We need our own clear, single-use 96-well microplate for the diagnostics labs that buy our reagents, about 2,000,000 a year. They run dilutions and agglutination tests: cells have to settle into a tight button mid-well and be read through the bottom. Each well must hold at least 300 µl to the brim, 250 µl in use. Labs close plates with adhesive film, freeze them at -20 °C, warm them to 50 °C and spin them full at 800 g. Inside it's buffers, with brief ethanol or dilute bleach. No autoclaving.

It has to fit everyone's robots, so these are fixed: footprint 127.76 x 85.48 mm and height 14.35 mm, both ±0.25; corner radius 1.6 to 4.8 mm; a foot flange 2.41 mm high, stepping out at least 1.27 mm; body above it 122.5 to 124.5 by 80.5 to 82.3 mm. Wells are 8 x 12 at 9 mm, with A1 centred 14.38 mm from the left edge and 11.24 mm from the back. Well undersides stay at least 1 mm off the bench, and some carriers have a raised pad, 110 x 74 mm and 1.5 mm high. Grippers squeeze the long sides with up to 15 N. Plates must stack without jamming or shifting more than 1 mm off centre, and should also sit on other makers' standard plates. People need to spot the A1 corner and have somewhere to write.

Keep it under 55 g and aim for 25 cents each at the factory gate, before packing. We've got a toolroom, thermoforming lines, clean-room injection presses, ultrasonic welding and pad printing. Outside we can buy machined parts, extrusions, die-cut film, rubber parts and irradiation.

**Design reasoning**

**What the standard leaves open**

The outline, height, foot and well grid are given. I can choose the well's shape, how 96 wells are carried, how plates stack, and the material.

The spin is the hardest load. At 250 µl a well the liquid weighs 24 g. With a plate of about 46 g, that makes 70 g x 800 x 9.81 = 550 N, spread over the wells and carried by the foot. Pipetting, gripping and stacking are light by comparison.

**One moulding or two pieces**

A thermoformed tray of wells in a stiff frame would use little plastic. But one 9 mm square of sheet has to become about 270 mm² of deck and well, 3.3 times its area. A 1 mm sheet would average 0.3 mm, and unevenly, just where the reader looks. It also needs a frame and a weld. One injection moulding gives a controlled floor and needs no joining, which suits the 25 cent aim.

Polypropylene is too hazy to read through. Polycarbonate is clear and tougher, but costs more by the kilo and needs a hotter mould. With no autoclaving to survive, the cost aim settles it: medical polystyrene, uncoloured and unfilled.

**A well that gathers cells**

A flat floor lets cells spread and leaves a corner that traps liquid. A 45 degree cone gathers them, but holds about 31 µl less than a hemisphere of the same radius. That would leave some 304 µl, with almost nothing over the 300 asked. I take a hemisphere of 3.1 mm radius under a 2.5 degree taper, with a 6.9 mm mouth and 11.1 mm depth. Cone, floor and lead-in together hold 335 µl.

The floor is 0.9 mm thick, and its outer face shares the inner face's centre, so the thickness is even across the reading window. That window is a free dome 6 mm across, and nothing crosses it. Its lowest point is 14.35 - 11.1 - 0.9 = 2.35 mm above the bench.

Each mouth has a rim 0.2 mm above the deck. After the 0.5 mm lead-in, a flat land 0.4 mm wide remains for the film. All 96 lands lie in one plane.

**Carrying 550 N**

A 1 mm deck with free-hanging cups is the lightest layout, but it is a thin sheet in bending. A 9 mm strip of it has a second moment of 9 x 1³ / 12 = 0.75 mm⁴. So I join neighbouring cups with 172 ties, 9.4 mm deep, 3.0 mm wide at the deck and 2.7 mm at the bottom. One tie alone has 2.7 x 9.4³ / 12 = 187 mm⁴.

For a safe-side sum I let the plate span only its short way, 84 mm between the flange walls, and count only the 12 ties at mid-span. The load sits on the 72 mm that the eight rows take up, so the moment is 275 x (42 - 18) = 6,600 N·mm. Each tie has a section modulus of 2.7 x 9.4² / 6 = 40 mm³, so the stress is about 14 MPa. Webs 1 mm wide would come to 37 MPa by the same sum. Polystyrene can start to craze at 20, so I keep the wide ties.

The ties come from R0.9 blends between cups only 0.6 mm apart at the deck, so the mould steel between cups ends in round noses instead of blades. The price is thickness: 2.2 to 2.8 mm of plastic between two bores, and more beside their round floors, against cup walls of 0.8 to 1.0 mm. That slows cooling and risks slight sink.

Ten long ribs, three on each long side and two at each end, lead the grid's load into the 1.2 mm skirt. They are 1.8 mm thick at the deck. Two shorter ribs, 1.4 mm thick, stand on the front wall. The deck's underside has R0.7 roots round the outer pockets, where the spin bends it.

The long ribs' undersides slope up from their feet. At the height of the domes they leave 111 x 75 mm clear, and more lower down, so the carrier's pad fits between them.

**Stacking without jamming**

Plates could rest on each other's rims, but that would scuff the sealing faces and give no sideways hold. Instead the flange is hollow underneath, with a shoulder 1.21 mm up that lands on the next plate's deck. The domes above then clear the lower rims by 0.9 mm.

The bare recess would leave almost 1 mm of play at each end and 0.7 mm at each side, which lets a plate shift 1.2 mm on the diagonal. Narrowing it all round would thicken the whole flange. Eight small lugs and two narrower pips, 0.3 mm proud, bring the play to about 0.5 mm at each long side and 0.8 mm at each end. They slope back at 20 degrees, so they guide the plate in and have no flat to perch on.

**Telling the ends apart**

A small arrow sunk 0.2 mm into the deck points at A1. A field of 5 x 26 mm, just as deep, lies beside column 12 for writing. The mould forms both, so there is no printing step.

**One straight pull**

At 2,000,000 a year and about 15 s a shot, one cavity would run 8,300 hours, nearly round the clock. That leaves 5% of the year for stops, on a guessed cycle that the thick ties may lengthen, so the volume needs a second cavity. The mould is a two-plate tool parted at the foot of the flange, with no slides. This asks for draft on every tall wall: 1 degree on skirt, flange, ribs and cups, and 2.5 in the bores. Polished pins form the wells.

An edge gate enters the back flange at its foot, away from the wells and the corners that nests locate on. It sits in a relief 0.2 mm deep. Trimming may leave 0.15 mm, which stays inside the footprint.

Nothing is bought in and nothing is assembled. The plate is moulded, degated, inspected, stacked and bagged.

**Check against the brief**

- Footprint, height and grid: met at nominal, 127.76 x 85.48 x 14.35 mm, with A1 at 14.38 and 11.24 mm. First shots must confirm shrinkage and flatness.
- Flange and body: met. Corners are R1.7, the flange is 2.41 mm high and its step is over 1.4 mm even at the gate relief. The body runs from 123.8 x 82.1 mm just above its R0.3 root to 123.4 x 81.7 at the deck.
- Capacity: met, 335 µl.
- Button and reading through the floor: shape provided; to be tested with the assay.
- Bench clearance and carrier pad: met at rest, with 2.35 mm under the wells and 0.85 mm over the pad. In the spin the middle may sag by an estimated 0.4 mm, about half of the gap over the pad; to be tested.
- Film: a flat land on every rim; the seal is to be tested.
- Stacking on our own plates: to be tested. There is play all round, so they should not jam. The worst shift is into a corner, 0.8 mm along and 0.5 across, or 0.94 mm in all at nominal sizes, which leaves almost nothing of the 1 mm for moulding tolerance. The body must first grow in length, within the 124.5 mm allowed, to cut the end play.
- Other makers' plates: the largest standard top, 124.5 x 82.3 mm, passes the lugs at nominal sizes, but with only 0.18 mm to spare across the width. The mould drawing needs a tolerance there that keeps it free. The smallest, pushed hard to one side, keeps only 0.26 mm on the opposite rib feet. Tolerance or a rounded deck edge could use that up, so the side ribs' feet must reach further in. To be tested.
- Grip of 15 N: on the middle rib, about 15 mm² of section carries 1 MPa. Between the back wall's ribs, 36 mm apart, it is to be tested.
- Spin at 800 g: to be tested. The weak spots are the corners where the two outer back ribs meet the cups, estimated at 17 MPa. That is a factor of about 2.6 on a strength of 45 MPa, where I would like 3, and it is close to crazing. The program's own rating is higher, 1,000 g on a flat carrier with 280 µl a well. That makes about 715 N and 22 MPa, past the 20 where crazing can start, so it stays unproven until tested. Those corners need a larger blend and a new sum before release; if they still pass 20 MPa at 1,000 g, the rating must come down.
- Temperature and liquids: 50 °C is well below softening. Freezing, and ethanol on a stressed plate, are to be tested.
- Mass: met, 46 g. The wide ties take up part of the allowance.
- Writing field: met, 5 x 26 mm.
- A1 mark: provided; whether people spot a clear arrow 3 mm long is to be tried on the first shots.
- 25 cents: not costed, so open until resin, press time, inspection and the mould's share are added up. Polystyrene, one shot, no slides, no printing and no assembly all serve it.

design.py (build123d, millimetres) builds the pieces and their assembly, and ends with product, the parts list, where each made piece names the folder of its shop programs. Its other words: bodies: what moves as one, the first standing still; order: each copy with the way it comes from, and how far; yearly: how many are made in a year; spec: the ratings, loads, sizes and flows of such a product.

FILE: design.py
"""96-well round-bottom microplate: one clear polystyrene moulding, with well A1 at the back left."""
from math import cos, radians, sin, sqrt, tan

from build123d import *


# Flange: SBS plate, ANSI/SLAS 1 and 3 (low flange)
BASE_L, BASE_W, BASE_R = 127.76, 85.48, 1.7
FLANGE_H, END_LEDGE, SIDE_LEDGE = 2.41, 2.0, 1.7
GATE_W, GATE_DEPTH, GATE_STUB = 8, 0.9, 0.15  # edge gate in the back flange, and the most that trimming leaves
RELIEF_W, RELIEF = 10, 0.2  # keeps the stub inside the footprint
DRAFT = 1

# Skirt and deck: SBS top, ANSI/SLAS 2
HEIGHT = 14.35
WALL, DECK_T = 1.2, 1.0  # flange and skirt, deck
SKIRT_R, SKIRT_INSIDE_R, EDGE_R = 1.0, 1.2, 0.3
PANEL_AT, PANEL_SIZE, PANEL_R = (58, 11), (5, 26), 2
ARROW_X, ARROW_R = -58, 2
MARK_DEPTH = 0.2  # of panel and arrow

# Wells: wells 96, ANSI/SLAS 4; the centred grid puts A1 at 14.38 and 11.24 from the edges
COLUMNS, ROWS, PITCH = 12, 8, 9
MOUTH_D, LEAD_IN, RIM_D, CUP_D = 6.9, 0.5, 8.8, 8.4
RIM_H, RIM_BEVEL = 0.2, 0.05  # a film seals on the rims
WELL_DEPTH, WELL_TAPER, FLOOR_T = 11.1, 2.5, 0.9  # a U floor, 335 microlitres to the brim
WINDOW_D = 6  # the free dome that a well is read through; the cups end in a land round it

# Blends join each cup to its neighbours and to the ribs; this deep grid carries full wells in a centrifuge
BLEND_R = 0.9
ROOT_R = 0.7  # under the deck's margin, which the spin bends

# Ribs from the skirt to the wells
RIB_T, SHORT_RIB_T = 1.8, 1.4
SIDE_RIBS_X = (-4 * PITCH, 0, 4 * PITCH)
END_RIBS_Y = (-2 * PITCH, 2 * PITCH)
SHORT_RIBS_X = (-3 * PITCH, 3 * PITCH)  # front wall only, as deep as the cups
FEET_L, FEET_W = 119, 78  # between the long ribs' feet, which rest on the narrowest SBS top in a stack
PAD_L, PAD_W = 111, 75  # SBS plate: the room inside the skirt, clear up to the domes

# Lugs inside the flange centre the plate on the one below it, and pass the largest SBS top, 124.5 x 82.3
LUG_W, SIDE_LUG_X = 2, 37.5
LUG_PROUD, LUG_H, LUG_LEAD = 0.3, 1, 20  # they slope back into the flange
END_LUG_Y = 27
PIP_W = 1.2  # under the short ribs

DECK_Z = HEIGHT - RIM_H
CEILING_Z = DECK_Z - DECK_T
SHOULDER_Z = FLANGE_H - WALL  # rests on the next plate's deck in a stack
BODY_L, BODY_W = BASE_L - 2 * END_LEDGE, BASE_W - 2 * SIDE_LEDGE
RECESS_L, RECESS_W = BASE_L - 2 * WALL, BASE_W - 2 * WALL
GRID_L, GRID_W = (COLUMNS - 1) * PITCH, (ROWS - 1) * PITCH
TAPER, LEAN = radians(WELL_TAPER), tan(radians(DRAFT))
FLOOR_R = (MOUTH_D / 2 * cos(TAPER) - WELL_DEPTH * sin(TAPER)) / (1 - sin(TAPER))
FLOOR_CENTRE_Z = HEIGHT - WELL_DEPTH + FLOOR_R
DOME_R = FLOOR_R + FLOOR_T
DOME_Z = FLOOR_CENTRE_Z - DOME_R
LAND_Z = FLOOR_CENTRE_Z - sqrt(DOME_R**2 - (WINDOW_D / 2)**2)

WELLS = GridLocations(PITCH, PITCH, COLUMNS, ROWS).locations
# A rib starts between two outer wells, and its x points to the skirt
LONG_RIBS = ([Location((x, side * GRID_W / 2), side * 90) for x in SIDE_RIBS_X for side in (-1, 1)]
             + [Location((end * GRID_L / 2, y), 90 - end * 90) for y in END_RIBS_Y for end in (-1, 1)])
SHORT_RIBS = [Location((x, -GRID_W / 2), -90) for x in SHORT_RIBS_X]
# A lug stands on the wall of the recess, and its x points outward
LUGS = ([Location((x, side * RECESS_W / 2), side * 90) for x in (-SIDE_LUG_X, SIDE_LUG_X) for side in (-1, 1)]
        + [Location((end * RECESS_L / 2, y), 90 - end * 90) for y in (-END_LUG_Y, END_LUG_Y) for end in (-1, 1)])
PIPS = [Location((x, -RECESS_W / 2), -90) for x in SHORT_RIBS_X]


def blank():
    """Flange and body with their marks and the stacking recess, before they are cored."""
    with BuildPart() as body:
        with BuildSketch():
            RectangleRounded(BASE_L, BASE_W, BASE_R)
        extrude(amount=FLANGE_H, taper=DRAFT)
        with BuildSketch(Plane.XY.offset(FLANGE_H)):
            RectangleRounded(BODY_L, BODY_W, SKIRT_R)
        extrude(amount=DECK_Z - FLANGE_H, taper=DRAFT)
        fillet([e for f in body.faces().filter_by(Plane.XY).sort_by(Axis.Z)[1:] for e in f.edges()], EDGE_R)
        # Marking panel beside column 12, and the arrow at A1
        with BuildSketch(Plane.XY.offset(DECK_Z)) as marks:
            with Locations(PANEL_AT):
                Rectangle(*PANEL_SIZE)
            fillet(marks.vertices().group_by(Axis.X)[0], PANEL_R)
            with Locations((ARROW_X, GRID_W / 2)):
                RegularPolygon(ARROW_R, 3)
        extrude(amount=-MARK_DEPTH, mode=Mode.SUBTRACT)
        # The gate's relief and its stub
        with Locations(Location((0, BASE_W / 2, 0), (DRAFT, 0, 0))):
            Box(RELIEF_W, 2 * RELIEF, 3 * FLANGE_H, mode=Mode.SUBTRACT)
        with Locations((0, BASE_W / 2 - RELIEF, GATE_DEPTH / 2)):
            Box(GATE_W, 2 * GATE_STUB, GATE_DEPTH)
        # Stacking recess with its shoulder
        with BuildSketch():
            RectangleRounded(RECESS_L, RECESS_W, BASE_R - WALL)
        extrude(amount=SHOULDER_Z, taper=DRAFT, mode=Mode.SUBTRACT)
        # Stacking lugs and pips
        with BuildSketch(Plane.XY.offset(SHOULDER_Z)):
            for places, width in ((LUGS, LUG_W), (PIPS, PIP_W)):
                with Locations(places), Locations((WALL / 2 - LUG_PROUD, 0)):
                    Rectangle(WALL, width)
        extrude(amount=-LUG_H, taper=LUG_LEAD)
    return body.part


def pockets(foot_z, top_z, ribs, cups=()):
    """The drafted room between skirt, ribs and cups: all that a roller of BLEND_R reaches under the deck."""
    inset = WALL + (CEILING_Z - SHOULDER_Z) * LEAN + BLEND_R
    with BuildPart() as room:
        with BuildSketch(Plane.XY.offset(foot_z)):
            RectangleRounded(BODY_L - 2 * inset, BODY_W - 2 * inset, SKIRT_INSIDE_R - BLEND_R)
            for places, thickness in ribs:
                with Locations(places), Locations((-2 * BLEND_R, 0)):
                    Rectangle(2 * PITCH, thickness + 2 * BLEND_R, align=(Align.MIN, Align.CENTER), mode=Mode.SUBTRACT)
            if cups:
                with Locations(cups):
                    Circle(CUP_D / 2 + BLEND_R, mode=Mode.SUBTRACT)
            offset(amount=BLEND_R + (CEILING_Z - foot_z) * LEAN)
        extrude(amount=top_z - foot_z, taper=DRAFT)
        if cups:
            roots = room.edges().group_by(Axis.Z)[-1]
            fillet([e for e in roots if abs(e.center().X) > GRID_L / 2 or abs(e.center().Y) > GRID_W / 2], ROOT_R)
    return room.part


def bore():
    """A well's bore: a cone on a hemisphere."""
    with BuildPart() as form:
        with BuildSketch(Plane.XZ):
            with BuildLine():
                floor = CenterArc((0, FLOOR_CENTRE_Z), FLOOR_R, -90, 90 - WELL_TAPER)
                Polyline(floor @ 1, (MOUTH_D / 2, HEIGHT), (0, HEIGHT), floor @ 0)
            make_face()
        revolve(axis=Axis.Z)
    return form.part


def make_plate():
    body, well = blank(), bore()
    below_cups = pockets(SHOULDER_Z, LAND_Z, [(LONG_RIBS, RIB_T)])
    between_cups = pockets(LAND_Z, CEILING_Z, [(LONG_RIBS, RIB_T), (SHORT_RIBS, SHORT_RIB_T)], WELLS)
    with BuildPart() as plate:
        add(body)
        add(below_cups, mode=Mode.SUBTRACT)
        # The long ribs slope up from their feet to the land
        for z, size in ((SHOULDER_Z, (FEET_L, FEET_W)), (DOME_Z, (PAD_L, PAD_W)), (LAND_Z, (GRID_L, GRID_W))):
            with BuildSketch(Plane.XY.offset(z)):
                Rectangle(*size)
        loft(ruled=True, mode=Mode.SUBTRACT)
        # Domes under the land, then the pockets that leave cups and ribs standing
        with Locations((0, 0, FLOOR_CENTRE_Z)), Locations(WELLS):
            Sphere(DOME_R)
        add(between_cups, mode=Mode.SUBTRACT)
        # Sealing rims, bores and their lead-ins
        with Locations((0, 0, HEIGHT - RIM_H / 2)), Locations(WELLS):
            Cone(RIM_D / 2, RIM_D / 2 - RIM_BEVEL, RIM_H)
        with Locations(WELLS):
            add(well, mode=Mode.SUBTRACT)
        chamfer([rim.inner_wires()[0].edge() for rim in plate.faces().group_by(Axis.Z)[-1]], LEAD_IN)
    return plate.part


if __name__ == "__main__":
    plate = make_plate()
    assembly = Compound(children=[
        Location((0, 0, 0)) * plate,  # Plate-1
    ])

WEIGHT = 0.45  # N, empty
GRIP_AT = [0, -BODY_W / 2, HEIGHT / 2]

product = {
    "name": "96-well round-bottom microplate",
    "yearly": 2000000,
    "pieces": {"Plate": {"folder": "plate", "material": "PS medical", "finish": "clear"}},
    "bodies": {"plate": ["Plate-1"]},
    "order": [{"put": ["Plate-1"]}],
    "spec": {
        "size": [BASE_L, BASE_W, HEIGHT],
        "grams": 46,
        "mates": [["Plate-1", "SBS plate"], ["Plate-1", "SBS top"], ["Plate-1", "wells 96"]],
        "wetted": ["Plate-1"],
        "meets": ["water", "ethanol", "bleach"],  # ethanol and dilute bleach only briefly; not autoclaved
        "range_c": [-20, 60],
        "rcf": 1000,  # on a flat carrier, with 280 microlitres a well
        "loads": [{"on": "Plate-1", "newtons": 20, "way": [0, 1, 0], "at": GRIP_AT},  # a robot's finger
                  {"on": "Plate-1", "newtons": 50, "way": [0, 0, -1], "at": [0, 0, DECK_Z]}],  # a hand pressing a film on
        "acts": [
            {"act": "plate grip", "mate": "gripper", "grip": "Plate-1", "at": GRIP_AT, "from": 0, "to": 0.02,
             "by": ["skirt and ribs"], "curve": [[0, 0], [0.01, 8], [0.02, 16]], "source": "worked"},
            {"act": "lift off a stack", "mate": "SBS plate", "grip": "Plate-1", "at": GRIP_AT, "from": 0, "to": 10,
             "by": ["weight"], "curve": [[0, 0], [0.2, WEIGHT], [10, WEIGHT]], "source": "worked"},
            {"act": "tips into wells", "mate": "tip 200", "hold": "Plate-1", "at": [-GRID_L / 2, GRID_W / 2, HEIGHT], "from": 0, "to": WELL_DEPTH,
             "by": ["the well's floor"], "curve": [[0, 0], [WELL_DEPTH - 0.1, 0], [WELL_DEPTH, 1]], "source": "estimated"},
            {"act": "plate lid", "mate": "SBS lid", "hold": "Plate-1", "at": GRIP_AT, "from": 0, "to": 6.5,
             "by": ["the lid's weight"], "curve": [[0, 0], [0.2, 0.2], [6.5, 0.2]], "source": "usual values"},
            {"act": "seal peel", "mate": "sealing film", "hold": "Plate-1", "at": [-GRID_L / 2, 0, HEIGHT], "from": 0, "to": 120,
             "by": ["adhesive"], "curve": [[0, 0], [5, 12], [15, 8], [115, 8], [120, 0]], "source": "usual values"},
            {"act": "lift", "mate": "bench", "grip": "Plate-1", "at": GRIP_AT, "from": 0, "to": 30,
             "by": ["weight"], "curve": [[0, 0], [0.2, WEIGHT], [30, WEIGHT]], "source": "worked"},
            {"act": "plate in nest", "mate": "SBS nest", "grip": "Plate-1", "at": GRIP_AT, "from": 0, "to": 5,
             "by": ["the nest's spring clip on the flange"], "curve": [[0, -WEIGHT], [2.5, -WEIGHT], [3.5, 4], [4, 1.5], [5, 1.5]], "source": "usual values"},
            {"act": "tap dry, upside down", "mate": "paper towel", "grip": "Plate-1", "at": GRIP_AT, "from": 0, "to": 50,
             "by": ["the paper on the bench"], "curve": [[0, -WEIGHT], [49, -WEIGHT], [50, 10]], "source": "estimated"},
        ],
    },
}
